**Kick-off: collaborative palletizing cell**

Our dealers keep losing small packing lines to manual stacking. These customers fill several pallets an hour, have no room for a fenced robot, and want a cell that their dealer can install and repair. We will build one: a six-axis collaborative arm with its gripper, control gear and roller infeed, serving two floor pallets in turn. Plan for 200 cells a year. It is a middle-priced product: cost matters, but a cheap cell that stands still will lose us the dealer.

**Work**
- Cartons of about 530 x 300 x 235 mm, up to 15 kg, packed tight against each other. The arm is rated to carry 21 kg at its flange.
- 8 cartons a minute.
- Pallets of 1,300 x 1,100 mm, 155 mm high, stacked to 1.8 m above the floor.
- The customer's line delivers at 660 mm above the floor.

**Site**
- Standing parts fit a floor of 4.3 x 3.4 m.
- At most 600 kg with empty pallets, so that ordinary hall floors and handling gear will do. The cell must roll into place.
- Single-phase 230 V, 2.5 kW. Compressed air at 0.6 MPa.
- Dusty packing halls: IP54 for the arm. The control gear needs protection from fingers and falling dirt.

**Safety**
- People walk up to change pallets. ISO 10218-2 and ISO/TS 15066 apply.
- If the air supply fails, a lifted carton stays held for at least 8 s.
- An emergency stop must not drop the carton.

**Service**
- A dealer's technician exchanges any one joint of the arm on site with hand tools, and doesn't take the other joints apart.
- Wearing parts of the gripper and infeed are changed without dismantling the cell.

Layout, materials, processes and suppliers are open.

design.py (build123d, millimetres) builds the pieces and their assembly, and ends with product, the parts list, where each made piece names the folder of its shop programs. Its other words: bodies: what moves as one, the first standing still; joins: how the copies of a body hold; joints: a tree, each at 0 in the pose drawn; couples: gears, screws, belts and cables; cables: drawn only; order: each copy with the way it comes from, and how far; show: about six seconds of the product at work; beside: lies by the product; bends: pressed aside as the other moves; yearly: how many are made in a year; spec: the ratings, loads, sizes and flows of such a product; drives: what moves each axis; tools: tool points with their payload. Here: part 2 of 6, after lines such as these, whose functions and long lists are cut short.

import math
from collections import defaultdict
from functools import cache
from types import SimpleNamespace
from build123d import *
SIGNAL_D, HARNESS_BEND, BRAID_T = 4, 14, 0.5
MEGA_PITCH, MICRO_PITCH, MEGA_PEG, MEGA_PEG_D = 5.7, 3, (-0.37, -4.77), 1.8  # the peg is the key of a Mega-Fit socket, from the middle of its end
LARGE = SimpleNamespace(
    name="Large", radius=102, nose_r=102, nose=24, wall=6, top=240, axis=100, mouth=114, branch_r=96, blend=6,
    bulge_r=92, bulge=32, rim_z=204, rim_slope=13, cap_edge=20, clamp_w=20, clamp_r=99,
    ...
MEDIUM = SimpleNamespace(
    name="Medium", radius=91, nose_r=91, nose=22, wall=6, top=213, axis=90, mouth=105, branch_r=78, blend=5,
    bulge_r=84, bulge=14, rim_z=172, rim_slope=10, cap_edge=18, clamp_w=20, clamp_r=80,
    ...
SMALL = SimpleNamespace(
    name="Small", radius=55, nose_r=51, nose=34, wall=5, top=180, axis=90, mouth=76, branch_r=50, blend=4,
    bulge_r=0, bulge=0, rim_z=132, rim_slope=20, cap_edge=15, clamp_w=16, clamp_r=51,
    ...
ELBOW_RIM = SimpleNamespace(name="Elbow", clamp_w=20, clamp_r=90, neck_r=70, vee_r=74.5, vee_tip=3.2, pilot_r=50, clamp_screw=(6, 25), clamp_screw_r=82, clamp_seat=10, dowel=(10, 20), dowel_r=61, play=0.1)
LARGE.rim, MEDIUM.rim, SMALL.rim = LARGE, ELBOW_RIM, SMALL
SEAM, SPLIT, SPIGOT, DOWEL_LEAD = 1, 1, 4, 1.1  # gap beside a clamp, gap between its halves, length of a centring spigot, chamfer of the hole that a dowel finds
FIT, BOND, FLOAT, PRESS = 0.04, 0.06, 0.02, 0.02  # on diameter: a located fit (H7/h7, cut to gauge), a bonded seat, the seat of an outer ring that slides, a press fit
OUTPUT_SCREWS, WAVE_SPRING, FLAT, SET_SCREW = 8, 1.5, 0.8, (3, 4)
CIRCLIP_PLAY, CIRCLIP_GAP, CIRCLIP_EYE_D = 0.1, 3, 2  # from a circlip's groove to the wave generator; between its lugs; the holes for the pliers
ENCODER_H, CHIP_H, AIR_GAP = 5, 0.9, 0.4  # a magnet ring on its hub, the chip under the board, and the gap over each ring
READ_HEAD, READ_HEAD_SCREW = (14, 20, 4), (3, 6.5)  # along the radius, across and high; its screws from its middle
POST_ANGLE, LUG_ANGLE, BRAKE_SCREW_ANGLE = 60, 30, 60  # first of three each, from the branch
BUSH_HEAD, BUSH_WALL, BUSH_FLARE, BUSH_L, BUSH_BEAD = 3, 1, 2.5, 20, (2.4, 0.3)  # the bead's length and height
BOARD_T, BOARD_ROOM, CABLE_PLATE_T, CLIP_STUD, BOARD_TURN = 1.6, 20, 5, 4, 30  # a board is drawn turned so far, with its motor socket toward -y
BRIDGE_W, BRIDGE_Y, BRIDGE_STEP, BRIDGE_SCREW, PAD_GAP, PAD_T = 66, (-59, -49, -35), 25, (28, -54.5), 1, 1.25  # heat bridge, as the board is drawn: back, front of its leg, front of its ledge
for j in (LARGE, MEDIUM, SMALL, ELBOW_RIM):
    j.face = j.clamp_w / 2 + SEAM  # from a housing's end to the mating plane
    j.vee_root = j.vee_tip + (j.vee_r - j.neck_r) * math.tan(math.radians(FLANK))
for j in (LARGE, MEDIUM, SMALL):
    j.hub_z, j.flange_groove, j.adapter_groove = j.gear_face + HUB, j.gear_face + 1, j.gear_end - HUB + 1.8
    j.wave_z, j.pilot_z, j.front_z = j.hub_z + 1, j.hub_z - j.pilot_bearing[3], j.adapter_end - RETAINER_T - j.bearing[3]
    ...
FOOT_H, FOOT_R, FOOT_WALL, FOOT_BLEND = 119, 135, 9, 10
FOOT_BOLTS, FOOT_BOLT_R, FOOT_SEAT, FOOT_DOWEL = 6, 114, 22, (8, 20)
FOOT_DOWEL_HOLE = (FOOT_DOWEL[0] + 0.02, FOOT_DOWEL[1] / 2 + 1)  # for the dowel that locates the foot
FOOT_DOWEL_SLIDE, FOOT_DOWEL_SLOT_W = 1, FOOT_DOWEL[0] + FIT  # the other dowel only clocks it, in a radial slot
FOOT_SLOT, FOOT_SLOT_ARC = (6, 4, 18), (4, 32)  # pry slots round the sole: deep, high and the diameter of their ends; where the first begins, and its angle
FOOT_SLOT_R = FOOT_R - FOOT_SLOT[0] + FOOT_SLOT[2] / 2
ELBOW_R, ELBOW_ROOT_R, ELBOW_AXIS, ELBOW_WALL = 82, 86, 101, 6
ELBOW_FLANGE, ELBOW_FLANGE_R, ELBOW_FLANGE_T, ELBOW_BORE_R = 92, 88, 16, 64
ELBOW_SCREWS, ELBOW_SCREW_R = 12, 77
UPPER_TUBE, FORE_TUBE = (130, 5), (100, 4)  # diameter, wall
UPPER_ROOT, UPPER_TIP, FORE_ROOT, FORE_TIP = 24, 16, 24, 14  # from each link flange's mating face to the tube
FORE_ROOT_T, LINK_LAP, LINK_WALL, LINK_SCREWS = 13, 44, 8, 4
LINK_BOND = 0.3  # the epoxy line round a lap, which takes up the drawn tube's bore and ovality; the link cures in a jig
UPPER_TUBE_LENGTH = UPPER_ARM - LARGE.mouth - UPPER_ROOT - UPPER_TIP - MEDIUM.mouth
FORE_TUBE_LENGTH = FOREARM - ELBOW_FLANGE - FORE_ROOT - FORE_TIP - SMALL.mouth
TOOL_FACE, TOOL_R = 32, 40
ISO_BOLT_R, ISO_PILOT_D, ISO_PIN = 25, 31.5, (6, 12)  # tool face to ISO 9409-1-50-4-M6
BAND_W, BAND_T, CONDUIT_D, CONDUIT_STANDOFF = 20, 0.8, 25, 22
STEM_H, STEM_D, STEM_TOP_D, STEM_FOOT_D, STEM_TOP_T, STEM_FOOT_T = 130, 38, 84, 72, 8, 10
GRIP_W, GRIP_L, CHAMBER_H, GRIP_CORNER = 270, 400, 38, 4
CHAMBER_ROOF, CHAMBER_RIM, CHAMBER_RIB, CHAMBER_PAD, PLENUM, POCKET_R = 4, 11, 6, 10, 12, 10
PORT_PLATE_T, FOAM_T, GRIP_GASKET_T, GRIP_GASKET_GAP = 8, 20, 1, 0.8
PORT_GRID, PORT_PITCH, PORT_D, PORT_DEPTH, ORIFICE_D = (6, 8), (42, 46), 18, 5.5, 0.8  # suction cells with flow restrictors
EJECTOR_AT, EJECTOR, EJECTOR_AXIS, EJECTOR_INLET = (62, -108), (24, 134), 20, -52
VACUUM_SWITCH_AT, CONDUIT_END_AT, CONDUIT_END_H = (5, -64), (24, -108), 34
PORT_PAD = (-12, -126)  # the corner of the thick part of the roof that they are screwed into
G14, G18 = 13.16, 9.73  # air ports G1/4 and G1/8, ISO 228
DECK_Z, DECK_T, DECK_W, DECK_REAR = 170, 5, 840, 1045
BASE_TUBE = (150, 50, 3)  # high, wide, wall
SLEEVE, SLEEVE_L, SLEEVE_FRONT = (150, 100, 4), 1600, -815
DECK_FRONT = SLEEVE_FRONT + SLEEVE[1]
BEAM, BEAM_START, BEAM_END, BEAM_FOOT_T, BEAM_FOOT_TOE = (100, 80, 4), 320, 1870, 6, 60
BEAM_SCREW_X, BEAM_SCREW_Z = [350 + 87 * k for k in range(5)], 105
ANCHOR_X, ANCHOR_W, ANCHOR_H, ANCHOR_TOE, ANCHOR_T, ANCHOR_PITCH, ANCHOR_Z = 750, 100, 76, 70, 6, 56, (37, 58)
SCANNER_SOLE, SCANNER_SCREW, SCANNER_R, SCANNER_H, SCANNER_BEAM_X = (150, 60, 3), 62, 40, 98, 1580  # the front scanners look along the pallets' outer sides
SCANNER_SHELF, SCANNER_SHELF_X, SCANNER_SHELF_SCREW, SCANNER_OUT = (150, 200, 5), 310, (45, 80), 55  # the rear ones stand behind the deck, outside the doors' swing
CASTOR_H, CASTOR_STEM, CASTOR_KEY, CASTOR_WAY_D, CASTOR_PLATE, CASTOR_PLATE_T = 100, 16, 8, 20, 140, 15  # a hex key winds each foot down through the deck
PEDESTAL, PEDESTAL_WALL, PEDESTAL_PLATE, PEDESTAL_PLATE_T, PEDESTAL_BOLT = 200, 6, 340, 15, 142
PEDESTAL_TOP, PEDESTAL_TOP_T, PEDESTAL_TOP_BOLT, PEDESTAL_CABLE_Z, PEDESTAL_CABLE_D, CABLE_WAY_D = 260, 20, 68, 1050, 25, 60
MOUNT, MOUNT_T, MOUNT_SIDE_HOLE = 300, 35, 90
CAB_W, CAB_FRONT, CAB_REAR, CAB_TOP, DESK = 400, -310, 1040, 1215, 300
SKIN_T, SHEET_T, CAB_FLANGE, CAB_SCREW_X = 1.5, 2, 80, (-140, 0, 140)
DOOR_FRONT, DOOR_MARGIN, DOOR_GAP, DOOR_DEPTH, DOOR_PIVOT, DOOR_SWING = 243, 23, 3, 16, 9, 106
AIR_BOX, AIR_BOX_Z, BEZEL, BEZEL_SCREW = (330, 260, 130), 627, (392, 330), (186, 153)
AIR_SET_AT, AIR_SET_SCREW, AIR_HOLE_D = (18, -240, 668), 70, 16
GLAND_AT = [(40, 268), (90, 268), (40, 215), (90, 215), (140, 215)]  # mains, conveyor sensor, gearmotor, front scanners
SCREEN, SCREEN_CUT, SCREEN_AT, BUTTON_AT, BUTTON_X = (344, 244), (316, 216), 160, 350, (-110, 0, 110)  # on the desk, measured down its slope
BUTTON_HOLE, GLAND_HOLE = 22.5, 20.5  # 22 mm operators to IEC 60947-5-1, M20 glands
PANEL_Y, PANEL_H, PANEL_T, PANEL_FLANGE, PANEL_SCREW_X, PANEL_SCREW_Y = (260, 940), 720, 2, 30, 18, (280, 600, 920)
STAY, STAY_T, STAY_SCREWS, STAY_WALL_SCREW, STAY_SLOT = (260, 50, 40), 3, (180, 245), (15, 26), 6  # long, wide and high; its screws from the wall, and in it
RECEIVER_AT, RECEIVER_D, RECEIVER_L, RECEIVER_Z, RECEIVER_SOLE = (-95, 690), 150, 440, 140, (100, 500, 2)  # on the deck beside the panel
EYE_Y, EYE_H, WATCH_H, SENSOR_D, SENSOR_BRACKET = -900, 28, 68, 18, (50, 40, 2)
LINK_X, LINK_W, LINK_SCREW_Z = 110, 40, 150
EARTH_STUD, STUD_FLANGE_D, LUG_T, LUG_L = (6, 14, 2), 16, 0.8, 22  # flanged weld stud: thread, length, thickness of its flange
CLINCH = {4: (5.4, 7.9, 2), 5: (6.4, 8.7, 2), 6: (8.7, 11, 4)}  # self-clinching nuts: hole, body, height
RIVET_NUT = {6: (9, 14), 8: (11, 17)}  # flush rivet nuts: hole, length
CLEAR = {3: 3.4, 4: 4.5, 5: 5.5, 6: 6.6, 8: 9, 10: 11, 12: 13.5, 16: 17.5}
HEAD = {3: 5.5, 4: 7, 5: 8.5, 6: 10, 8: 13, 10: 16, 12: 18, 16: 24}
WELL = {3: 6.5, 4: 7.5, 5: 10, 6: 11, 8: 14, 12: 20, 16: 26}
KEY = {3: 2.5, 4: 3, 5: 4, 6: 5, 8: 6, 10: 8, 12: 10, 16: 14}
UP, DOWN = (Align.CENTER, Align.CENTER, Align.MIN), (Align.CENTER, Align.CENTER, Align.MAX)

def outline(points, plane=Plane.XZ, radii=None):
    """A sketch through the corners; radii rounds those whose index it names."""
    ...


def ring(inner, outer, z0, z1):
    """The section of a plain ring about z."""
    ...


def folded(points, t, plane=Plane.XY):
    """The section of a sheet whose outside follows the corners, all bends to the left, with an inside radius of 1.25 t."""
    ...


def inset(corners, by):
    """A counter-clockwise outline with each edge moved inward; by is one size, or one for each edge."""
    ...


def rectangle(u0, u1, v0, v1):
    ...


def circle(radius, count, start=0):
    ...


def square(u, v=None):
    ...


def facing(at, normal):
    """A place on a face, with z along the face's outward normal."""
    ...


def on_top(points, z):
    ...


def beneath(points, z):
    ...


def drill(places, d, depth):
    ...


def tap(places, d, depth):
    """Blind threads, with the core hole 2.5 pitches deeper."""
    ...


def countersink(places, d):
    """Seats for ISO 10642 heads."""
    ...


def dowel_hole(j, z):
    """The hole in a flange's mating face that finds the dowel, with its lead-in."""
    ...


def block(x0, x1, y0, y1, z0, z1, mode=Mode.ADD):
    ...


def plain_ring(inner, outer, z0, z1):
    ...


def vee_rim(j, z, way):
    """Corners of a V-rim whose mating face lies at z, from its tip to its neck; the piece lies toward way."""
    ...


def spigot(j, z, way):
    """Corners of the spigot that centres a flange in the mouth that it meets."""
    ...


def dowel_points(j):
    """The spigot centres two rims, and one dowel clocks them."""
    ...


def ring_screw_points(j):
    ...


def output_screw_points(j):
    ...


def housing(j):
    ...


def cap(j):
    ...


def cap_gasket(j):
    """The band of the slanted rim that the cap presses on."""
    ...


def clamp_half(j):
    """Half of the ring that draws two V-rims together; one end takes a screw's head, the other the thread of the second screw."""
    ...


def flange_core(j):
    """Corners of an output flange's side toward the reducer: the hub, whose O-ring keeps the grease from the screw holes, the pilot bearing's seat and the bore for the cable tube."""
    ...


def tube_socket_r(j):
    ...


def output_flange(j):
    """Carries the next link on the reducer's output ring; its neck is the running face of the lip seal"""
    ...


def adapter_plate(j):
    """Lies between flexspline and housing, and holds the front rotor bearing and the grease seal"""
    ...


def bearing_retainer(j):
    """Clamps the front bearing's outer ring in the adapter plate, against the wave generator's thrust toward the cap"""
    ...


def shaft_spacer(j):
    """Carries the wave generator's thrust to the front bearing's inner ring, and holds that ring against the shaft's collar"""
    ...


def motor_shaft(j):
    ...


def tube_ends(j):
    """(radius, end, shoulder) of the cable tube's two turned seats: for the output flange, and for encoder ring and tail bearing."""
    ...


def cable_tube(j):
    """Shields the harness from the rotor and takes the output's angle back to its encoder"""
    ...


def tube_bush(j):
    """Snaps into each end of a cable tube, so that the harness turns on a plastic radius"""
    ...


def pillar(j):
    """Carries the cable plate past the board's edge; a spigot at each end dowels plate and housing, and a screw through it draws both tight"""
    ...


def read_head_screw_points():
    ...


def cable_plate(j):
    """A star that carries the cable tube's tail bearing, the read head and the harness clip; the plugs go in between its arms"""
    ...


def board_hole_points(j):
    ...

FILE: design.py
def drive_board(j):
    with BuildPart() as part:
        with BuildSketch():
            Circle(j.board_r)
            Circle(j.board_hole, mode=Mode.SUBTRACT)
            with Locations(*board_hole_points(j)):
                Circle(1.6, mode=Mode.SUBTRACT)
        extrude(amount=BOARD_T)
        for name, columns in j.columns.items():
            x, y, turn = j.sockets[name]
            drill([Pos(x, y, BOARD_T) * Rot(0, 0, turn) * Pos(columns * MEGA_PITCH / 2 + MEGA_PEG[0], MEGA_PEG[1])], MEGA_PEG_D, BOARD_T)
    return part.part


# ---------------------------------------------------------------- bought parts of a joint
def race(j, r):
    """The crossed-roller track between the reducer's rings"""
    middle = (j.gear_ring + j.gear_end - j.hat) / 2
    return [(r, middle - 3), (r - 3, middle), (r, middle + 3)]


@cache
def make_flexspline(name):
    j = SIZES[name]
    under = j.gear_end - j.hat
    with BuildPart() as part:
        revolve(outline([(j.spline_r - 2, under), (j.spline_r - 1.6, under - 2), (j.spline_r - 1.6, j.wave_z), (j.spline_r - 0.3, j.wave_z), (j.spline_r - 0.3, j.wave_z + j.wave_w), (j.spline_r - 1, j.wave_z + j.wave_w), (j.spline_r - 1, under), (j.output_r + 0.04, under),
                         *race(j, j.output_r + 0.04)[::-1], (j.output_r + 0.04, j.gear_ring), (j.gear_r - FIT / 2, j.gear_ring), (j.gear_r - FIT / 2, j.gear_end), (j.spline_r - 2, j.gear_end)]), Axis.Z)
        drill(on_top(ring_screw_points(j), j.gear_end), CLEAR[j.ring_screw[0]], j.gear_end - j.gear_ring)
    return part.part


def output_thread(j):
    return j.output_screw[1] - j.gear_face + j.output_seat + 2


@cache
def make_circular_spline(name):
    j = SIZES[name]
    top = j.gear_end - j.hat - 0.5
    with BuildPart() as part:
        revolve(outline([(j.spline_r, j.gear_face, 0.8), (j.output_r, j.gear_face), *race(j, j.output_r), (j.output_r, top), (j.spline_r, top)]), Axis.Z)
        drill(beneath(output_screw_points(j), j.gear_face), j.output_screw[0], output_thread(j))
    return part.part


@cache
def make_wave_generator(name):
    """Its plug is ordered with this bore, flat and recess."""
    j = SIZES[name]
    with BuildPart() as part:
        revolve(ring(j.wave_d / 2, j.spline_r - 1.7, j.wave_z, j.wave_z + j.wave_w), Axis.Z)
        block(j.wave_d / 2 - FLAT + 0.02, j.wave_d / 2 + 0.3, -j.wave_d / 4, j.wave_d / 4, j.wave_z, j.wave_z + j.wave_w)
        drill(beneath([(0, 0)], j.wave_z), *j.circlip_recess)
    return part.part


@cache
def make_circlip(name):
    bore, (thick, back, lug) = SIZES[name].circlip_groove[0] / 2, SIZES[name].circlip
    with BuildPart() as part:
        with BuildSketch():
            Rectangle(2 * bore, CIRCLIP_GAP + 2 * lug, align=(Align.MIN, Align.CENTER))
            Circle(bore + lug, mode=Mode.INTERSECT)
            with Locations((-back / 4, 0)):
                Circle(bore + 0.75 * back)
            Circle(bore, mode=Mode.SUBTRACT)
            Rectangle(2 * bore, CIRCLIP_GAP, align=(Align.MIN, Align.CENTER), mode=Mode.SUBTRACT)
            with Locations(*[(bore + 0.4 * lug, side * (CIRCLIP_GAP + lug) / 2) for side in (-1, 1)]):
                Circle(CIRCLIP_EYE_D / 2, mode=Mode.SUBTRACT)
        extrude(amount=thick)
    return part.part


@cache
def make_stator(name):
    j = SIZES[name]
    (z0, z1), bore = j.stator, j.rotor_r + 0.5
    with BuildPart() as part:
        revolve(outline([(bore, z0 + 4), (bore + 2, z0 + 4), (bore + 2, z0 - 2, 1.5), (j.stator_r - 3, z0 - 2, 1.5), (j.stator_r - 3, z0), (j.stator_r, z0), (j.stator_r, z1),
                         (j.stator_r - 3, z1), (j.stator_r - 3, z1 + 3, 1.5), (bore + 2, z1 + 3, 1.5), (bore + 2, z1), (bore, z1)]), Axis.Z)
    return part.part


@cache
def make_rotor(name):
    j = SIZES[name]
    return plain_ring(j.rotor_d / 2, j.rotor_r, j.stator[0] + 4, j.stator[1])


@cache
def make_brake(name):
    j = SIZES[name]
    bore, disc = j.brake_d / 2 + 3.5, j.brake_screw_r - 4
    with BuildPart() as part:
        revolve(outline([(bore, 0), (j.brake_r, 0), (j.brake_r, j.brake_h, 0.5), (bore, j.brake_h), (bore, 6.1), (disc + 0.5, 6.1), (disc + 0.5, 2.9), (bore, 2.9)]), Axis.Z)
        drill(on_top(circle(j.brake_screw_r, 3, BRAKE_SCREW_ANGLE), j.brake_h), CLEAR[j.brake_screw[0]], j.brake_h)
    return part.part


@cache
def make_brake_disc(name):
    j = SIZES[name]
    bore, disc = j.brake_d / 2, j.brake_screw_r - 4
    with BuildPart() as part:
        revolve(outline([(bore, 1), (bore + 3, 1), (bore + 3, 3), (disc, 3), (disc, 6), (bore + 3, 6), (bore + 3, 13), (bore, 13)]), Axis.Z)
        block(bore - FLAT + 0.02, bore + 0.3, -bore / 2, bore / 2, 1, 13)
    return part.part


def encoder_ring(j, bore, lip=0):
    """A magnet ring on a hub with a set screw; a lip carries its inner track over the end of the motor shaft."""
    with BuildPart() as part:
        revolve(ring(bore / 2, j.encoder_r, 0, ENCODER_H), Axis.Z)
        if lip:
            revolve(ring(j.shaft_bore / 2, j.encoder_r, ENCODER_H, ENCODER_H + lip), Axis.Z)
        drill([facing((j.encoder_r, 0, ENCODER_H / 2), (1, 0, 0))], SET_SCREW[0], j.encoder_r)
    return part.part


@cache
def make_motor_encoder_ring(name):
    return encoder_ring(SIZES[name], SIZES[name].encoder_d, SIZES[name].ring_lip)


@cache
def make_output_encoder_ring(name):
    return encoder_ring(SIZES[name], SIZES[name].tail_bearing[1] + FIT)


@cache
def make_read_head():
    with BuildPart() as part:
        Box(*READ_HEAD, align=DOWN)
        drill(on_top(read_head_screw_points(), 0), 3, READ_HEAD[2])
    return part.part


@cache
def make_thermal_pad():
    with BuildPart() as part:
        block(-BRIDGE_W / 2, BRIDGE_W / 2, *BRIDGE_Y[1:], 0, PAD_T)
    return part.part


@cache
def make_harness_clip(name):
    """A cable tie on a screw-in foot."""
    high, h = SIZES[name].clip_h, SIZES[name].harness
    with BuildPart() as part:
        Cylinder(1.5, CLIP_STUD, align=DOWN)
        Cylinder(3.5, high - h.d / 2 - 0.5, align=UP)
        with Locations(Location((0, 0, high), (0, 90, 0))):
            Cylinder(h.d / 2 + 1.2, 4)
            Cylinder(h.d / 2, 4, mode=Mode.SUBTRACT)
    return part.part


@cache
def make_harness_sleeve(name):
    """It covers the harness from plug to plug, and is drawn from under the cable tube to the clip"""
    j = SIZES[name]
    low, high = tube_ends(j)[0][1] - 2 * BUSH_HEAD, j.plate_z + CABLE_PLATE_T + j.clip_h
    with BuildPart() as part:
        with BuildLine(Plane.XZ):
            rise = Line((0, low), (0, high - HARNESS_BEND))
            bend = TangentArc(rise @ 1, (HARNESS_BEND, high), tangent=(0, 1))
            Line(bend @ 1, (j.clip_r + 2, high))
        with BuildSketch(Plane.XY.offset(low)):
            Circle(j.harness.d / 2)
            Circle(j.harness.d / 2 - BRAID_T, mode=Mode.SUBTRACT)
        sweep()
    return part.part


@cache
def make_inline_plug(size):
    """Plug and socket as one"""
    with BuildPart() as part:
        Box(*size)
        chamfer(part.edges().filter_by(Axis.Y), 1)
    return part.part


@cache
def make_lip_seal(name):
    """Its rubber-covered rim is 0.3 larger than its seat."""
    j, neck = SIZES[name], SIZES[name].rim.neck_r
    with BuildPart() as part:
        revolve(outline([(neck + 1.5, 0), (j.gear_r + 0.15, 0), (j.gear_r + 0.15, j.seal_w - 1), (j.gear_r - 1.5, j.seal_w - 1), (j.gear_r - 1.5, 1.5), (neck + 2.5, 1.5), (neck + 2, j.seal_w - 1), (neck - 0.2, j.seal_w - 2)]), Axis.Z)
    return part.part


@cache
def make_wave_spring(name):
    """As it lies pressed behind the rear bearing's outer ring"""
    outside = SIZES[name].bearing[2] / 2
    return plain_ring(outside - 2.5, outside - 0.2, 0, WAVE_SPRING)


def ball_row(r, width):
    """The balls in their grooves, which tie a bearing's rings together along its axis"""
    return [(r, width / 4), (r + width / 5, width / 2), (r, 3 * width / 4)]


@cache
def make_inner_ring(bore, outside, width):
    land = bore / 2 + 0.16 * (outside - bore)
    with BuildPart() as part:
        revolve(outline([(bore / 2, 0, 0.3), (land, 0), *ball_row(land, width), (land, width), (bore / 2, width, 0.3)]), Axis.Z)
    return part.part


@cache
def make_outer_ring(bore, outside, width):
    track, land = bore / 2 + 0.16 * (outside - bore) + 0.04, outside / 2 - 0.16 * (outside - bore)
    with BuildPart() as part:
        revolve(outline([(track, 0.3), (land, 0.3), (land, 0), (outside / 2, 0, 0.3), (outside / 2, width, 0.3), (land, width), (land, width - 0.3), (track, width - 0.3), *ball_row(track, width)[::-1]]), Axis.Z)
    return part.part


# ---------------------------------------------------------------- the made pieces of the three joint sizes
SIZES = {j.name: j for j in (LARGE, MEDIUM, SMALL)}


@cache
def make_large_housing():
    return housing(LARGE)


@cache
def make_medium_housing():
    return housing(MEDIUM)


@cache
def make_small_housing():
    return housing(SMALL)


@cache
def make_large_cap():
    return cap(LARGE)


@cache
def make_medium_cap():
    return cap(MEDIUM)


@cache
def make_small_cap():
    return cap(SMALL)


@cache
def make_large_cap_gasket():
    return cap_gasket(LARGE)


@cache
def make_medium_cap_gasket():
    return cap_gasket(MEDIUM)


@cache
def make_small_cap_gasket():
    return cap_gasket(SMALL)


@cache
def make_large_clamp_half():
    return clamp_half(LARGE)


@cache
def make_medium_clamp_half():
    return clamp_half(MEDIUM)


@cache
def make_elbow_clamp_half():
    return clamp_half(ELBOW_RIM)


@cache
def make_small_clamp_half():
    return clamp_half(SMALL)


@cache
def make_large_output_flange():
    return output_flange(LARGE)


@cache
def make_medium_output_flange():
    return output_flange(MEDIUM)


@cache
def make_small_output_flange():
    return output_flange(SMALL)


@cache
def make_large_adapter_plate():
    return adapter_plate(LARGE)


@cache
def make_medium_adapter_plate():
    return adapter_plate(MEDIUM)


@cache
def make_small_adapter_plate():
    return adapter_plate(SMALL)


@cache
def make_large_bearing_retainer():
    return bearing_retainer(LARGE)


@cache
def make_medium_bearing_retainer():
    return bearing_retainer(MEDIUM)


@cache
def make_small_bearing_retainer():
    return bearing_retainer(SMALL)


@cache
def make_large_shaft_spacer():
    return shaft_spacer(LARGE)


@cache
def make_medium_shaft_spacer():
    return shaft_spacer(MEDIUM)


@cache
def make_small_shaft_spacer():
    return shaft_spacer(SMALL)


@cache
def make_large_motor_shaft():
    return motor_shaft(LARGE)


@cache
def make_medium_motor_shaft():
    return motor_shaft(MEDIUM)


@cache
def make_small_motor_shaft():
    return motor_shaft(SMALL)


@cache
def make_large_cable_tube():
    return cable_tube(LARGE)


@cache
def make_medium_cable_tube():
    return cable_tube(MEDIUM)


@cache
def make_small_cable_tube():
    return cable_tube(SMALL)


@cache
def make_large_tube_bush():
    return tube_bush(LARGE)


@cache
def make_medium_tube_bush():
    return tube_bush(MEDIUM)


@cache
def make_small_tube_bush():
    return tube_bush(SMALL)


@cache
def make_large_pillar():
    return pillar(LARGE)


@cache
def make_small_pillar():
    return pillar(SMALL)


@cache
def make_large_cable_plate():
    return cable_plate(LARGE)


@cache
def make_medium_cable_plate():
    return cable_plate(MEDIUM)


@cache
def make_small_cable_plate():
    return cable_plate(SMALL)


@cache
def make_large_drive_board():
    return drive_board(LARGE)


@cache
def make_small_drive_board():
    return drive_board(SMALL)


# ================================================================ foot, links and tool flange
def foot_mouth():
    j = LARGE
    return [(j.clamp_r, FOOT_H - j.face), (j.neck_r, FOOT_H - j.face), *vee_rim(j, FOOT_H, -1)[::-1], (j.pilot_r, FOOT_H, 0.6)]


def foot_outside():
    return [(FOOT_R, 0, 1), (FOOT_R, 12), (FOOT_R - 8, 44), (LARGE.clamp_r + 1, 60), *foot_mouth()]


def foot_hollow(bore, below=1, above=1):
    """The cored room under the skirt, less the bosses for bolts and dowels"""
    inner, skirt = LARGE.clamp_r - FOOT_WALL, FOOT_R - FOOT_WALL - 1
    with BuildPart() as room:
        revolve(outline([(0, -below), (skirt - 1, -below), (skirt, 0), (skirt - 1, 12), (skirt - 7, 37), (inner + 1, 53), (inner - 1, FOOT_H - 26), (inner - 8, FOOT_H - 19), (bore, FOOT_H - 16), (bore, FOOT_H + above), (0, FOOT_H + above)]), Axis.Z)
        for points, d in ((foot_bolt_points(), WELL[12] + 10), (foot_dowel_points(), 2.5 * FOOT_DOWEL[0])):
            with Locations(*on_top(points, -min(below, 2.5))):
                Cylinder(d / 2, FOOT_H / 2, align=UP, mode=Mode.SUBTRACT)
    return room.part


def foot_bolt_points():
    return circle(FOOT_BOLT_R, FOOT_BOLTS, 30)


def foot_dowel_points():
    return circle(FOOT_BOLT_R + 4, 2)


@cache
def make_foot():
    locating, clocking = foot_dowel_points()
    with BuildPart() as part:
        revolve(outline([(0, 0), *foot_outside(), (LARGE.pilot_r, FOOT_H - 6), (0, FOOT_H - 6)], radii={3: FOOT_BLEND, 4: FOOT_BLEND}), Axis.Z)
        add(foot_hollow(LARGE.pilot_r), mode=Mode.SUBTRACT)
        drill(on_top(foot_bolt_points(), FOOT_SEAT), CLEAR[12], FOOT_SEAT)
        drill(beneath(foot_bolt_points(), FOOT_SEAT), WELL[12], FOOT_H)
        drill(beneath([locating], 0), *FOOT_DOWEL_HOLE)
        with BuildSketch():
            with Locations(clocking):
                SlotCenterToCenter(FOOT_DOWEL_SLIDE, FOOT_DOWEL_SLOT_W)
        extrude(amount=FOOT_DOWEL_HOLE[1], mode=Mode.SUBTRACT)
        drill(on_top(dowel_points(LARGE), FOOT_H), LARGE.dowel[0], LARGE.dowel[1] / 2)
        with BuildSketch():
            with BuildLine(mode=Mode.PRIVATE):
                arc = CenterArc((0, 0), FOOT_SLOT_R, *FOOT_SLOT_ARC)
            with PolarLocations(0, FOOT_BOLTS):
                SlotArc(arc, FOOT_SLOT[2])
        extrude(amount=FOOT_SLOT[1], mode=Mode.SUBTRACT)
    return part.part


ELBOW_PLANE, ELBOW_LINE = Plane((0, 0, ELBOW_AXIS), x_dir=(0, 1, 0), z_dir=(0, 0, -1)), Axis((0, 0, ELBOW_AXIS), (1, 0, 0))


def elbow_body(wall=0):
    """The knee that turns the elbow's output into the forearm, or with a wall its cored room; longer than the casting at both ends."""
    j, r, root, neck, under = ELBOW_RIM, ELBOW_R - wall, ELBOW_ROOT_R - wall, ELBOW_R - 5 - wall, ELBOW_FLANGE - ELBOW_FLANGE_T
    start = [(0, -12), (j.pilot_r - 4, -12), (j.pilot_r - 4, j.face + wall), (root - 1, j.face + wall + 2)] if wall else [(0, -12), (root, -12)]
    end = [(neck, under - 8), (ELBOW_BORE_R - 4, under), (ELBOW_BORE_R - 4, ELBOW_FLANGE + 12)] if wall else [(neck, under - 10), (ELBOW_FLANGE_R, under + 2), (ELBOW_FLANGE_R, ELBOW_FLANGE + 12)]
    with BuildPart() as body:
        with BuildSketch(Plane.XZ):
            with BuildLine():
                Polyline((0, ELBOW_AXIS + r), *start, (r, ELBOW_AXIS))
                RadiusArc((r, ELBOW_AXIS), (0, ELBOW_AXIS + r), -r)
            make_face()
        revolve(axis=Axis.Z)
        revolve(outline([(0, 0), (neck, 0), *end, (0, ELBOW_FLANGE + 12)], ELBOW_PLANE), ELBOW_LINE)
    return body.part


def elbow_mouth():
    j = ELBOW_RIM
    return [(j.pilot_r, SPIGOT + 2), (j.pilot_r, 0, 0.6), *vee_rim(j, 0, 1), (j.neck_r, j.face), (ELBOW_ROOT_R + 2, j.face)]


def elbow_seat():
    return [(ELBOW_BORE_R, ELBOW_FLANGE - SPIGOT - 2), (ELBOW_BORE_R, ELBOW_FLANGE, 0.6), (ELBOW_FLANGE_R + 4, ELBOW_FLANGE)]


def elbow_screw_points():
    return circle(ELBOW_SCREW_R, ELBOW_SCREWS, 180 / ELBOW_SCREWS)


@cache
def make_elbow():
    mouth, seat = elbow_mouth(), elbow_seat()
    with BuildPart() as part:
        add(elbow_body())
        add(elbow_body(ELBOW_WALL), mode=Mode.SUBTRACT)
        revolve(outline([(0, mouth[0][1]), *mouth, (mouth[-1][0], -20), (0, -20)]), Axis.Z, mode=Mode.SUBTRACT)
        revolve(outline([(0, seat[0][1]), *seat, (seat[-1][0], ELBOW_FLANGE + 20), (0, ELBOW_FLANGE + 20)], ELBOW_PLANE), ELBOW_LINE, mode=Mode.SUBTRACT)
        drill(beneath(dowel_points(ELBOW_RIM), 0), ELBOW_RIM.dowel[0], ELBOW_RIM.dowel[1] / 2)
        tap([facing((ELBOW_FLANGE, y, ELBOW_AXIS + z), (1, 0, 0)) for y, z in elbow_screw_points()], 6, 11.5)
    return part.part


def link_socket(tube, start):
    """Corners of the lap that is bonded into a link's tube, from the tube's end round to the bore."""
    lap = tube[0] / 2 - tube[1] - LINK_BOND
    return [(tube[0] / 2, start, 0.3), (lap, start), (lap, start + LINK_LAP, 1), (lap - LINK_WALL, start + LINK_LAP, 0.5)]


def link_screw_places(radius, z):
    return [facing((x, y, z), (x, y, 0)) for x, y in circle(radius, LINK_SCREWS, 45)]


def link_flange_profile(j, tube, start):
    """From the mating face (z = 0): spigot, V-rim, neck and the lap for the tube."""
    bore, socket = j.pilot_r - 6, link_socket(tube, start)
    collar = [(j.neck_r, j.face + 1)] if j.neck_r > tube[0] / 2 else [(j.neck_r, j.face), (tube[0] / 2, j.face, 0.5)]
    return [(bore, -SPIGOT, 0.8), *spigot(j, 0, 1), *vee_rim(j, 0, 1), *collar, *socket, (socket[-1][0], start - 1), (bore, start - 1 - abs(socket[-1][0] - bore) / 4)]


def link_flange(j, tube, start):
    lap = link_socket(tube, start)[1][0]
    with BuildPart() as part:
        revolve(outline(link_flange_profile(j, tube, start)), Axis.Z)
        dowel_hole(j, 0)
        drill(link_screw_places(lap + 1, start + LINK_LAP / 2), 5, LINK_WALL + 2)
    return part.part


@cache
def make_upper_arm_root():
    return link_flange(LARGE, UPPER_TUBE, UPPER_ROOT)


@cache
def make_upper_arm_tip():
    return link_flange(MEDIUM, UPPER_TUBE, UPPER_TIP)


@cache
def make_forearm_tip():
    return link_flange(SMALL, FORE_TUBE, FORE_TIP)


def forearm_root_profile():
    socket, pilot = link_socket(FORE_TUBE, FORE_ROOT), ELBOW_BORE_R - MEDIUM.play / 2
    return [(pilot - 6, -SPIGOT, 0.5), (pilot, -SPIGOT, 0.8), (pilot, 0), (ELBOW_FLANGE_R, 0, 0.5), (ELBOW_FLANGE_R, FORE_ROOT_T, 2), (ELBOW_BORE_R + 4, FORE_ROOT_T), *socket, (socket[-1][0], FORE_ROOT_T), (pilot - 6, 4)]


@cache
def make_forearm_root():
    lap = link_socket(FORE_TUBE, FORE_ROOT)[1][0]
    with BuildPart() as part:
        revolve(outline(forearm_root_profile()), Axis.Z)
        drill(on_top(elbow_screw_points(), FORE_ROOT_T), CLEAR[6], FORE_ROOT_T)
        drill(on_top(elbow_screw_points(), FORE_ROOT_T), WELL[6], FORE_ROOT_T - 6.5)
        drill(link_screw_places(lap + 1, FORE_ROOT + LINK_LAP / 2), 5, LINK_WALL + 2)
    return part.part


def link_tube(tube, length):
    with BuildPart() as part:
        revolve(ring(tube[0] / 2 - tube[1], tube[0] / 2, 0, length), Axis.Z)
        for z in (LINK_LAP / 2, length - LINK_LAP / 2):
            drill(link_screw_places(tube[0] / 2, z), CLEAR[5], tube[1] + 1)
            countersink(link_screw_places(tube[0] / 2, z), 5)
    return part.part


@cache
def make_upper_arm_tube():
    return link_tube(UPPER_TUBE, UPPER_TUBE_LENGTH)


@cache
def make_forearm_tube():
    return link_tube(FORE_TUBE, FORE_TUBE_LENGTH)

def tool_flange_profile():
    j = SMALL
    return [(tube_socket_r(j), 6 - TOOL_FACE), (ISO_PILOT_D / 2, 6 - TOOL_FACE), (ISO_PILOT_D / 2, -TOOL_FACE, 0.6), (TOOL_R, -TOOL_FACE, 1), (TOOL_R, -j.face - 2),
            (j.nose_r, -j.face - 2, 1.5), (j.nose_r, -SEAM, 0.5), (j.neck_r, -SEAM), *flange_core(j)]


def iso_bolt_points():
    return circle(ISO_BOLT_R, 4, 45)


@cache
def make_tool_flange():
    j, d = SMALL, SMALL.output_screw[0]
    with BuildPart() as part:
        revolve(outline(tool_flange_profile()), Axis.Z)
        drill(beneath(output_screw_points(j), -TOOL_FACE), CLEAR[d], TOOL_FACE + j.gear_face)
        drill(beneath(output_screw_points(j), -TOOL_FACE), WELL[d], TOOL_FACE + j.output_seat)
        tap(beneath(iso_bolt_points(), -TOOL_FACE), 6, 14)
        drill(beneath([(ISO_BOLT_R, 0)], -TOOL_FACE), ISO_PIN[0], ISO_PIN[1] / 2)
    return part.part


@cache
def make_band(d):
    """Worm-drive band with its screw housing"""
    with BuildPart() as part:
        revolve(ring(d / 2, d / 2 + BAND_T, -BAND_W / 2, BAND_W / 2), Axis.Z)
        with Locations(Location((-d / 2 - 5, 0, 0), (90, 0, 0))):
            Cylinder(4.8, 28)
    return part.part


@cache
def make_conduit_holder(d):
    """Saddle and ring for the conduit; the rivets that fix it to its band are not drawn"""
    centre = d / 2 + CONDUIT_STANDOFF
    with BuildPart() as part:
        block(d / 2 - 3, centre - 10, -13, 13, -17, 17)
        with Locations((centre, 0, 0)):
            Cylinder(CONDUIT_D / 2 + 6, 30)
            Cylinder(CONDUIT_D / 2 + 0.5, 40, mode=Mode.SUBTRACT)
        Cylinder(d / 2, 40, mode=Mode.SUBTRACT)
        Cylinder(d / 2 + BAND_T, BAND_W + 0.4, mode=Mode.SUBTRACT)
    return part.part


# ================================================================ gripper
def stem_profile():
    """From the gripper's roof (z = 0) up to the spigot that enters the tool flange."""
    r, pilot = STEM_D / 2, (ISO_PILOT_D - FIT) / 2
    return [(0, -3), (10 - FIT / 2, -3, 0.6), (10 - FIT / 2, 0), (STEM_FOOT_D / 2, 0, 0.5), (STEM_FOOT_D / 2, STEM_FOOT_T, 0.5), (r, STEM_FOOT_T, 1), (r, STEM_H - STEM_TOP_T, 0.5),
            (STEM_TOP_D / 2, STEM_H - STEM_TOP_T, 0.5), (STEM_TOP_D / 2, STEM_H, 0.5), (pilot, STEM_H), (pilot, STEM_H + 4, 0.8), (0, STEM_H + 4)]


def stem_screw_points():
    return circle(STEM_FOOT_D / 2 - 8, 4)


@cache
def make_stem():
    with BuildPart() as part:
        revolve(outline(stem_profile()), Axis.Z)
        drill(on_top(iso_bolt_points(), STEM_H), CLEAR[6], STEM_TOP_T)
        drill(on_top([(ISO_BOLT_R, 0)], STEM_H), ISO_PIN[0] + 0.02, STEM_TOP_T)
        drill(beneath(iso_bolt_points(), 0), 9, STEM_FOOT_T)  # ways for the driver to the upper screws
        drill(beneath(stem_screw_points(), 0), 6, STEM_FOOT_T)
    return part.part


def chamber_pockets():
    """(name, (x0, x1, y0, y1), depth that it starts at, depth that it ends at) of the chamber's hollows"""
    x, y, pad, rib = GRIP_W / 2 - CHAMBER_RIM, GRIP_L / 2 - CHAMBER_RIM, STEM_FOOT_D / 2 + 6, CHAMBER_RIB
    thick, thin = CHAMBER_H - CHAMBER_PAD, CHAMBER_H - CHAMBER_ROOF
    return [("plenum", (-x, x, -y, y), 0, PLENUM), ("middle cell", (-pad, pad, -pad, pad), PLENUM, thick), ("port cell", (-x, x, -y, -pad - rib), PLENUM, thick),
            *(("cell", box, PLENUM, thin) for box in ((-x, x, pad + rib, y), (-x, -pad - rib, -pad, pad), (pad + rib, x, -pad, pad))),
            *(("recess", box, thick, thin) for box in ((-x, PORT_PAD[0], -y, -pad - rib), (PORT_PAD[0] - 2 * POCKET_R, x, -y, PORT_PAD[1])))]


def port_plate_screw_points():
    x, y = (GRIP_W - CHAMBER_RIM) / 2, (GRIP_L - CHAMBER_RIM) / 2
    return [(s * x, k * 120) for s in (-1, 1) for k in (-1.5, -0.5, 0.5, 1.5)] + [(k * 55, s * y) for s in (-1, 1) for k in (-1, 1)]


@cache
def make_vacuum_chamber():
    """A tray, roof at z = 0 and open below; air passes under its ribs."""
    with BuildPart() as part:
        with BuildSketch():
            RectangleRounded(GRIP_W, GRIP_L, GRIP_CORNER)
        extrude(amount=-CHAMBER_H)
        for _, pocket, _, depth in chamber_pockets():
            extrude(outline(rectangle(*pocket), Plane.XY.offset(-CHAMBER_H), dict.fromkeys(range(4), POCKET_R)), depth, mode=Mode.SUBTRACT)
        drill(on_top([(0, 0)], 0), 20, 4)
        drill(on_top(stem_screw_points(), 0), CLEAR[6], CHAMBER_PAD)
        for spot, d in ((EJECTOR_AT, G14), (VACUUM_SWITCH_AT, G18), (CONDUIT_END_AT, 8)):
            drill(on_top([spot], 0), d, CHAMBER_PAD)
        tap(beneath(port_plate_screw_points(), -CHAMBER_H), 4, 9)
    return part.part


def port_points():
    return [((a - (PORT_GRID[0] - 1) / 2) * PORT_PITCH[0], (b - (PORT_GRID[1] - 1) / 2) * PORT_PITCH[1]) for a in range(PORT_GRID[0]) for b in range(PORT_GRID[1])]


@cache
def make_chamber_gasket():
    with BuildPart() as part:
        with BuildSketch():
            RectangleRounded(GRIP_W, GRIP_L, GRIP_CORNER)
            RectangleRounded(GRIP_W - 2 * CHAMBER_RIM, GRIP_L - 2 * CHAMBER_RIM, POCKET_R, mode=Mode.SUBTRACT)
            with Locations(*port_plate_screw_points()):
                Circle(CLEAR[4] / 2, mode=Mode.SUBTRACT)
        extrude(amount=GRIP_GASKET_T)
    return part.part


@cache
def make_port_plate():
    """Each suction cell draws through its own orifice, so that uncovered cells leak little."""
    with BuildPart() as part:
        with BuildSketch():
            RectangleRounded(GRIP_W, GRIP_L, GRIP_CORNER)
        extrude(amount=PORT_PLATE_T)
        drill(beneath(port_points(), 0), PORT_D, PORT_DEPTH)
        drill(beneath(port_points(), 0), ORIFICE_D, PORT_PLATE_T)
        drill(beneath(port_plate_screw_points(), 0), CLEAR[4], PORT_PLATE_T)
        countersink(beneath(port_plate_screw_points(), 0), 4)
    return part.part


@cache
def make_foam_pad():
    """A wearing part on adhesive film; it peels off to be changed, and to bare the port plate's screws."""
    with BuildPart() as part:
        with BuildSketch():
            RectangleRounded(GRIP_W, GRIP_L, GRIP_CORNER)
            with Locations(*port_points()):
                SlotOverall(PORT_PITCH[1] - 12, PORT_PITCH[0] - 16, rotation=90, mode=Mode.SUBTRACT)
        extrude(amount=FOAM_T)
    return part.part


@cache
def make_ejector():
    """Screw-in ejector: vacuum port below, push-in air inlet at one end and the silencer at the other."""
    with BuildPart() as part:
        Cylinder(G14 / 2, CHAMBER_PAD, align=DOWN)
        Cylinder(10, EJECTOR_AXIS, align=UP)
        with Locations(Location((0, 0, EJECTOR_AXIS), (90, 0, 0))):
            Cylinder(EJECTOR[0] / 2, EJECTOR[1])
        with Locations(facing((0, EJECTOR_INLET, EJECTOR_AXIS), (-1, 0, 0))):
            Cylinder(7, 20, align=UP)
        drill(beneath([(0, 0)], -CHAMBER_PAD), 8, 30)
    return part.part


@cache
def make_conduit_end_clamp():
    with BuildPart() as part:
        Cylinder(4, CHAMBER_PAD, align=DOWN)
        Cylinder(7, CONDUIT_END_H - 8, align=UP)
        with Locations(facing((0, 0, CONDUIT_END_H), (1, 0, 1))):
            Cylinder(CONDUIT_D / 2 + 5, 18)
            Cylinder(CONDUIT_D / 2 + 0.1, 50, mode=Mode.SUBTRACT)
    return part.part


@cache
def make_vacuum_switch():
    with BuildPart() as part:
        Cylinder(G18 / 2, CHAMBER_PAD, align=DOWN)
        Cylinder(7, 12, align=UP)
        block(-15, 15, -15, 15, 12, 42)
        drill(beneath([(0, 0)], -CHAMBER_PAD), 4, 15)
    return part.part


# ================================================================ standard parts
def socket(z, across, depth):
    with BuildSketch(Plane.XY.offset(z)) as hexagon:
        RegularPolygon(across / 2, 6, major_radius=False)
    extrude(hexagon.sketch, -depth, mode=Mode.SUBTRACT)


def shank(d, length):
    tip = min(0.12 * d, 0.6)
    return [(0, -length), (d / 2, -length, tip)]


@cache
def make_cap_screw(d, length):
    with BuildPart() as part:
        revolve(outline([*shank(d, length), (d / 2, 0), (HEAD[d] / 2, 0), (HEAD[d] / 2, d, 0.08 * d), (0, d)]), Axis.Z)
        socket(d, KEY[d], 0.55 * d)
    return part.part


@cache
def make_button_screw(d, length):
    r, h = {3: 2.85, 4: 3.8, 5: 4.75, 6: 5.25, 8: 7}[d], 0.55 * d
    with BuildPart() as part:
        revolve(outline([*shank(d, length), (d / 2, 0), (r, 0), (r, 0.15 * h), (0.9 * r, 0.4 * h), (0.42 * r, h), (0, h)]), Axis.Z)
        socket(h, {3: 2, 4: 2.5, 5: 3, 6: 4, 8: 5}[d], 0.6 * h)
    return part.part


@cache
def make_countersunk_screw(d, length):
    with BuildPart() as part:
        revolve(outline([*shank(d, length), (d / 2, -0.62 * d), (1.12 * d, 0), (0, 0)]), Axis.Z)
        socket(0, {3: 2, 4: 2.5, 5: 3, 6: 4}[d], 0.44 * d)
    return part.part


@cache
def make_dowel(d, length):
    with BuildPart() as part:
        revolve(outline([(0, 0), (d / 2, 0, 0.1 * d), (d / 2, length, 0.1 * d), (0, length)]), Axis.Z)
    return part.part


@cache
def make_nut(d, across, height):
    with BuildPart() as part:
        with BuildSketch():
            RegularPolygon(across / 2, 6, major_radius=False)
            Circle(d / 2, mode=Mode.SUBTRACT)
        extrude(amount=height)
    return part.part


@cache
def make_set_screw(d, length):
    with BuildPart() as part:
        revolve(outline([*shank(d, length), (d / 2, 0), (0, 0)]), Axis.Z)
        socket(0, d / 2, 0.52 * d)
    return part.part


@cache
def make_washer(bore, outside, t):
    return plain_ring(bore / 2, outside / 2, 0, t)


@cache
def make_clinch_nut(d):
    hole, body, high = CLINCH[d]
    with BuildPart() as part:
        revolve(outline([(d / 2, -0.9), (hole / 2, -0.9), (hole / 2, 0), (body / 2, 0), (body / 2, high), (d / 2, high)]), Axis.Z)
    return part.part


@cache
def make_rivet_nut(d):
    """Its flush head, and the bulge that setting throws up behind the wall, are not drawn"""
    hole, long = RIVET_NUT[d]
    with BuildPart() as part:
        revolve(outline([(d / 2 + 0.5, 0), (hole / 2 + PRESS, 0), (hole / 2 + PRESS, -long, 0.5), (d / 2, -long), (d / 2, -d + 1), (d / 2 + 0.5, -d + 1)]), Axis.Z)
    return part.part


@cache
def make_weld_stud():
    d, long, collar = EARTH_STUD
    with BuildPart() as part:
        revolve(outline([(0, 0), (STUD_FLANGE_D / 2, 0), (STUD_FLANGE_D / 2, collar), (d / 2, collar), (d / 2, long, 0.6), (0, long)]), Axis.Z)
    return part.part


@cache
def make_ring_lug():
    with BuildPart() as part:
        with BuildSketch():
            Circle(5.5)
            Rectangle(LUG_L, 5, align=(Align.MIN, Align.CENTER))
            Circle(3.2, mode=Mode.SUBTRACT)
        extrude(amount=LUG_T)
        block(LUG_L - 9, LUG_L, -2.5, 2.5, 0, 5)
    return part.part


@cache
def make_cable_bush(hole, wall):
    """A rubber bush that is pushed into a wall from +z until its barb catches behind."""
    r, bore = hole / 2, hole / 2 - 2.5
    with BuildPart() as part:
        revolve(outline([(bore, -wall - 2.5), (r - 0.8, -wall - 2.5), (r + 0.8, -wall), (r, -wall), (r, 0), (r + 3, 0), (r + 3, 2, 1), (bore, 2, 1)]), Axis.Z)
    return part.part


@cache
def make_standoff(length):
    with BuildPart() as part:
        with BuildSketch():
            RegularPolygon(2.75, 6, major_radius=False)
        extrude(amount=length)
        Cylinder(1.5, 6, align=DOWN)
        drill(on_top([(0, 0)], length), 3, 8)
    return part.part


@cache
def make_o_ring(bore, cord):
    with BuildPart() as part:
        Torus((bore + cord) / 2, cord / 2)
    return part.part


# ================================================================ base and pedestal
def tube_section(high, wide, wall):
    with BuildSketch(Plane.YZ) as sketch:
        RectangleRounded(wide, high, 2 * wall)
        RectangleRounded(wide - 2 * wall, high - 2 * wall, wall, mode=Mode.SUBTRACT)
    return sketch.sketch


def box_tube(size, length, holes=()):
    """A rectangular tube along x about its middle; holes are (x, place across the wall, outward normal, diameter)."""
    high, wide, wall = size
    with BuildPart() as part:
        extrude(tube_section(*size), length / 2, both=True)
        for x, across, normal, d in holes:
            drill([facing((x, normal[1] * wide / 2, across) if normal[1] else (x, across, normal[2] * high / 2), normal)], d, wall)
    return part.part


def plate(wide, long, t, holes=(), radius=2):
    """A flat plate on z = 0; holes are (points, diameter)."""
    with BuildPart() as part:
        with BuildSketch():
            RectangleRounded(wide, long, radius)
            for points, d in holes:
                with Locations(*points):
                    Circle(d / 2, mode=Mode.SUBTRACT)
        extrude(amount=t)
    return part.part


FRONT, BACK, ABOVE, BELOW = (0, -1, 0), (0, 1, 0), (0, 0, 1), (0, 0, -1)
SLEEVE_Z, BEAM_Z = DECK_Z - SLEEVE[0] / 2, DECK_Z - SLEEVE[2] - BEAM[0] / 2
BEAM_MIDDLE = (BEAM_START + BEAM_END - BEAM_FOOT_T) / 2
DECK_MIDDLE = (DECK_FRONT + DECK_REAR) / 2


def anchor_screw_points():
    return [(side * ANCHOR_PITCH / 2, z) for side in (-1, 1) for z in ANCHOR_Z]


def pedestal_bolt_points():
    return [(a * PEDESTAL_BOLT, b * PEDESTAL_BOLT) for a in (-1, 0, 1) for b in (-1, 0, 1) if a or b]


def cabinet_screw_points():
    return [(x, y) for y in (CAB_FRONT + CAB_FLANGE - 16, CAB_REAR - CAB_FLANGE + 16) for x in CAB_SCREW_X]


def castor_points():
    x = DECK_W / 2 - BASE_TUBE[1] - CASTOR_PLATE / 2
    return [(side * x, y) for side in (-1, 1) for y in (DECK_FRONT + CASTOR_PLATE / 2, DECK_REAR - BASE_TUBE[1] - CASTOR_PLATE / 2)]


def receiver_screw_points():
    return [(RECEIVER_AT[0], RECEIVER_AT[1] + side * (RECEIVER_SOLE[1] / 2 - 10)) for side in (-1, 1)]


def scanner_screw_points():
    return [(side * SCANNER_SCREW, 0) for side in (-1, 1)]


def scanner_places():
    """Two on the locating beams, then two on their shelves."""
    front = [Pos(side * SCANNER_BEAM_X, SLEEVE_FRONT + SLEEVE[2] + BEAM[1] / 2, BEAM_Z + BEAM[0] / 2) for side in (-1, 1)]
    return front + [Pos(side * SCANNER_SHELF_X, DECK_REAR + SCANNER_OUT, DECK_Z + SCANNER_SHELF[2]) for side in (-1, 1)]


def scanner_shelf_screw_points():
    return [(side * SCANNER_SHELF_X + k * SCANNER_SHELF_SCREW[0], DECK_REAR - SCANNER_SHELF_SCREW[1]) for side in (-1, 1) for k in (-1, 1)]


def panel_screw_points():
    return [(PANEL_SCREW_X, y) for y in PANEL_SCREW_Y]


def stay_places():
    """The stays lie on the panel's top: one reaches to the pedestal with its leg up, one to the cabinet's rear wall with its leg down."""
    top = DECK_Z + PANEL_H
    return Location(Plane((PANEL_SCREW_X, PEDESTAL / 2, top), x_dir=BACK, z_dir=ABOVE)), Location(Plane((PANEL_SCREW_X, CAB_REAR - SHEET_T, top + STAY_T), x_dir=FRONT, z_dir=BELOW))


def stay_leg_points():
    return [(side * STAY_WALL_SCREW[0], STAY_WALL_SCREW[1]) for side in (-1, 1)]


def stay_wall_points(place):
    return [(place * Pos(0, *spot)).position for spot in stay_leg_points()]


def stay_panel_points(place):
    return [(PANEL_SCREW_X, (place * Pos(x, 0)).position.Y) for x in STAY_SCREWS]


@cache
def make_front_sleeve():
    holes = [(side * x, BEAM_SCREW_Z - SLEEVE_Z, FRONT, CLEAR[8]) for side in (-1, 1) for x in BEAM_SCREW_X]
    holes += [(side * ANCHOR_X + x, z - SLEEVE_Z, FRONT, RIVET_NUT[8][0]) for side in (-1, 1) for x, z in anchor_screw_points()]
    return box_tube(SLEEVE, SLEEVE_L, holes + [(side * LINK_X, LINK_SCREW_Z - SLEEVE_Z, FRONT, RIVET_NUT[6][0]) for side in (-1, 1)])


@cache
def make_side_beam():
    return box_tube(BASE_TUBE, DECK_REAR - DECK_FRONT)


@cache
def make_cross_beam():
    return box_tube(BASE_TUBE, DECK_W - 2 * BASE_TUBE[1], [(0, 0, BELOW, 8)])  # a vent for welding


@cache
def make_deck():
    shifted = lambda points: [(x, y - DECK_MIDDLE) for x, y in points]
    return plate(DECK_W, DECK_REAR - DECK_FRONT, DECK_T, [(shifted(pedestal_bolt_points()), CLEAR[12]), (shifted(castor_points()), CASTOR_WAY_D), (shifted([RECEIVER_AT]), AIR_HOLE_D),
                                                          (shifted(cabinet_screw_points() + panel_screw_points() + receiver_screw_points() + scanner_shelf_screw_points()), 5)])


@cache
def make_seat_plate():
    return plate(PEDESTAL_PLATE, PEDESTAL_PLATE, PEDESTAL_PLATE_T, [(pedestal_bolt_points(), 12), ([(0, 0)], PEDESTAL)], 8)


@cache
def make_castor_plate():
    return plate(CASTOR_PLATE, CASTOR_PLATE, CASTOR_PLATE_T, [([(0, 0)], CASTOR_STEM)], 10)


@cache
def make_castor():
    """Levelling castor with its foot wound down"""
    with BuildPart() as part:
        revolve(outline([(0, 0), (28, 0, 2), (28, 12), (12, 14), (12, 24), (40, 24, 2), (40, CASTOR_H - 14), (30, CASTOR_H - 8), (30, CASTOR_H), (CASTOR_STEM / 2, CASTOR_H), (CASTOR_STEM / 2, CASTOR_H + CASTOR_PLATE_T), (0, CASTOR_H + CASTOR_PLATE_T)]), Axis.Z)
        with Locations(Location((0, 36, 31), (90, 0, 0))):
            Cylinder(28, 22, rotation=(0, 0, 90))
        socket(CASTOR_H + CASTOR_PLATE_T, CASTOR_KEY, 12)
    return part.part


@cache
def make_locating_beam():
    holes = [(x - BEAM_MIDDLE, BEAM_SCREW_Z - BEAM_Z, normal, RIVET_NUT[8][0]) for x in BEAM_SCREW_X for normal in (FRONT, BACK)]
    return box_tube(BEAM, BEAM_END - BEAM_FOOT_T - BEAM_START, holes + [(SCANNER_BEAM_X + x - BEAM_MIDDLE, y, ABOVE, RIVET_NUT[6][0]) for x, y in scanner_screw_points()])


@cache
def make_scanner_shelf():
    """Its middle lies over the deck's rear edge."""
    deck_screws = [(k * SCANNER_SHELF_SCREW[0], -SCANNER_SHELF_SCREW[1]) for k in (-1, 1)]
    return plate(*SCANNER_SHELF, [(deck_screws, CLEAR[5]), ([(x, y + SCANNER_OUT) for x, y in scanner_screw_points()], 6)], 8)


@cache
def make_safety_scanner():
    """Its head turns on the foot, so that its blind quarter faces the arm"""
    r = SCANNER_R
    with BuildPart() as part:
        add(plate(*SCANNER_SOLE, [(scanner_screw_points(), CLEAR[6])]))
        revolve(outline([(0, 0), (r, 0), (r, 50), (r - 6, 54), (r - 6, 78), (r, 82), (r, SCANNER_H, 4), (0, SCANNER_H)]), Axis.Z)
    return part.part


def angle_bracket(high, toe, t, wide):
    """An angle in the open part: its back is x = 0, its sole z = 0, and its toe points along +x."""
    extrude(folded([(0, high), (0, 0), (toe, 0)], t, Plane.XZ), wide / 2, both=True)


def through_back(points, d, t):
    drill([facing((0, y, z), (-1, 0, 0)) for y, z in points], d, t)


@cache
def make_beam_foot():
    with BuildPart() as part:
        angle_bracket(BEAM_Z + BEAM[0] / 2, BEAM_FOOT_TOE, BEAM_FOOT_T, BEAM[1])
        drill(beneath([(BEAM_FOOT_TOE - 18, 0)], 0), CLEAR[10], BEAM_FOOT_T)
    return part.part


@cache
def make_anchor_bracket():
    with BuildPart() as part:
        angle_bracket(ANCHOR_H, ANCHOR_TOE, ANCHOR_T, ANCHOR_W)
        through_back(anchor_screw_points(), CLEAR[8], ANCHOR_T)
        drill(beneath([(ANCHOR_TOE - 22, 0)], 0), CLEAR[12], ANCHOR_T)
    return part.part


PEDESTAL_L = CAB_TOP - PEDESTAL_TOP_T - DECK_Z - PEDESTAL_PLATE_T
PEDESTAL_MIDDLE = DECK_Z + PEDESTAL_PLATE_T + PEDESTAL_L / 2


@cache
def make_pedestal_tube():
    stay = [(p.Z - PEDESTAL_MIDDLE, -p.X, BACK, 5) for p in stay_wall_points(stay_places()[0])]
    return box_tube((PEDESTAL, PEDESTAL, PEDESTAL_WALL), PEDESTAL_L, [(PEDESTAL_CABLE_Z - PEDESTAL_MIDDLE, 0, BACK, PEDESTAL_CABLE_D), *stay])


@cache
def make_pedestal_foot():
    return plate(PEDESTAL_PLATE, PEDESTAL_PLATE, PEDESTAL_PLATE_T, [(pedestal_bolt_points(), CLEAR[12]), ([(0, 0)], PEDESTAL - 40)], 8)


@cache
def make_pedestal_head():
    return plate(PEDESTAL_TOP, PEDESTAL_TOP, PEDESTAL_TOP_T, [(square(PEDESTAL_TOP_BOLT), 16), ([(0, 0)], 2 * CABLE_WAY_D)], 8)


@cache
def make_mounting_plate():
    with BuildPart() as part:
        with BuildSketch():
            RectangleRounded(MOUNT, MOUNT, 3)
            Circle(CABLE_WAY_D / 2, mode=Mode.SUBTRACT)
        extrude(amount=MOUNT_T)
        drill(on_top(square(PEDESTAL_TOP_BOLT), MOUNT_T), CLEAR[16], MOUNT_T)
        drill(on_top(square(PEDESTAL_TOP_BOLT), MOUNT_T), WELL[16], 17)
        drill(on_top(foot_bolt_points(), MOUNT_T), 12, MOUNT_T)
        drill(on_top(foot_dowel_points(), MOUNT_T), FOOT_DOWEL[0], FOOT_DOWEL[1] / 2)
        tap([facing((x * MOUNT / 2 - y * s, y * MOUNT / 2 + x * s, MOUNT_T - 12), (x, y, 0)) for x, y in ((1, 0), (0, 1), (-1, 0), (0, -1)) for s in (-MOUNT_SIDE_HOLE, MOUNT_SIDE_HOLE)], 8, 12)
    return part.part


# ================================================================ cabinet
# Sides, doors and their frames are drawn flat: x runs toward the rear, y up, z into the cabinet from its left face.
CABINET = [(CAB_FRONT, DECK_Z), (CAB_REAR, DECK_Z), (CAB_REAR, CAB_TOP - DESK), (CAB_REAR - DESK, CAB_TOP), (CAB_FRONT, CAB_TOP)]
DOORWAY = inset(CABINET, [DOOR_MARGIN] * 4 + [DOOR_FRONT - CAB_FRONT])
PIVOT_Y = DOOR_FRONT + DOOR_GAP + DOOR_PIVOT
SILL, LINTEL = DECK_Z + DOOR_MARGIN, CAB_TOP - DOOR_MARGIN
DESK_PLANE = Location(Plane((0, CAB_REAR - DESK, CAB_TOP), x_dir=(-1, 0, 0), z_dir=(0, 1, 1)))
REAR_PLANE = Location(Plane((0, CAB_REAR, 0), x_dir=(-1, 0, 0), z_dir=(0, 1, 0)))
FRONT_PLANE = Location(Plane((0, CAB_FRONT, 0), x_dir=(1, 0, 0), z_dir=(0, -1, 0)))
TOP_PLANE = Pos(0, 0, CAB_TOP)
SCREEN_PLACE = DESK_PLANE * Pos(0, -SCREEN_AT)


def spots(plane, points):
    return [plane * Pos(u, v) for u, v in points]


def window(place, wide, high, t):
    with Locations(place):
        Box(wide, high, t, align=DOWN, mode=Mode.SUBTRACT)


def screen_screw_points():
    return square(SCREEN[0] / 2 - 7, SCREEN[1] / 2 - 7)


def bezel_screw_points():
    return [(a * BEZEL_SCREW[0], b * BEZEL_SCREW[1]) for a in (-1, 0, 1) for b in (-1, 0, 1) if a or b]


def sensor_screw_points():
    return [(SENSOR_BRACKET[1] / 2, side * 14) for side in (-1, 1)]


def button_places():
    return spots(DESK_PLANE, [(x, -BUTTON_AT) for x in BUTTON_X])


@cache
def make_cabinet_side():
    with BuildPart() as part:
        extrude(outline(CABINET, Plane.XY), SKIN_T)
        extrude(outline(DOORWAY, Plane.XY), SKIN_T, mode=Mode.SUBTRACT)
    return part.part


@cache
def make_cabinet_front():
    with BuildPart() as part:
        extrude(folded([(CAB_FRONT, CAB_TOP - SHEET_T), (CAB_FRONT, DECK_Z), (CAB_FRONT + CAB_FLANGE, DECK_Z)], SHEET_T, Plane.YZ), CAB_W / 2 - SKIN_T, both=True)
        window(FRONT_PLANE * Pos(0, AIR_BOX_Z), AIR_BOX[0] + 4, AIR_BOX[1] + 4, SHEET_T)
        drill(spots(FRONT_PLANE * Pos(0, AIR_BOX_Z), bezel_screw_points()), CLINCH[4][0], SHEET_T)
        drill(spots(FRONT_PLANE, GLAND_AT), GLAND_HOLE, SHEET_T)
        drill(beneath(cabinet_screw_points()[:3], DECK_Z), CLEAR[5], SHEET_T)
    return part.part
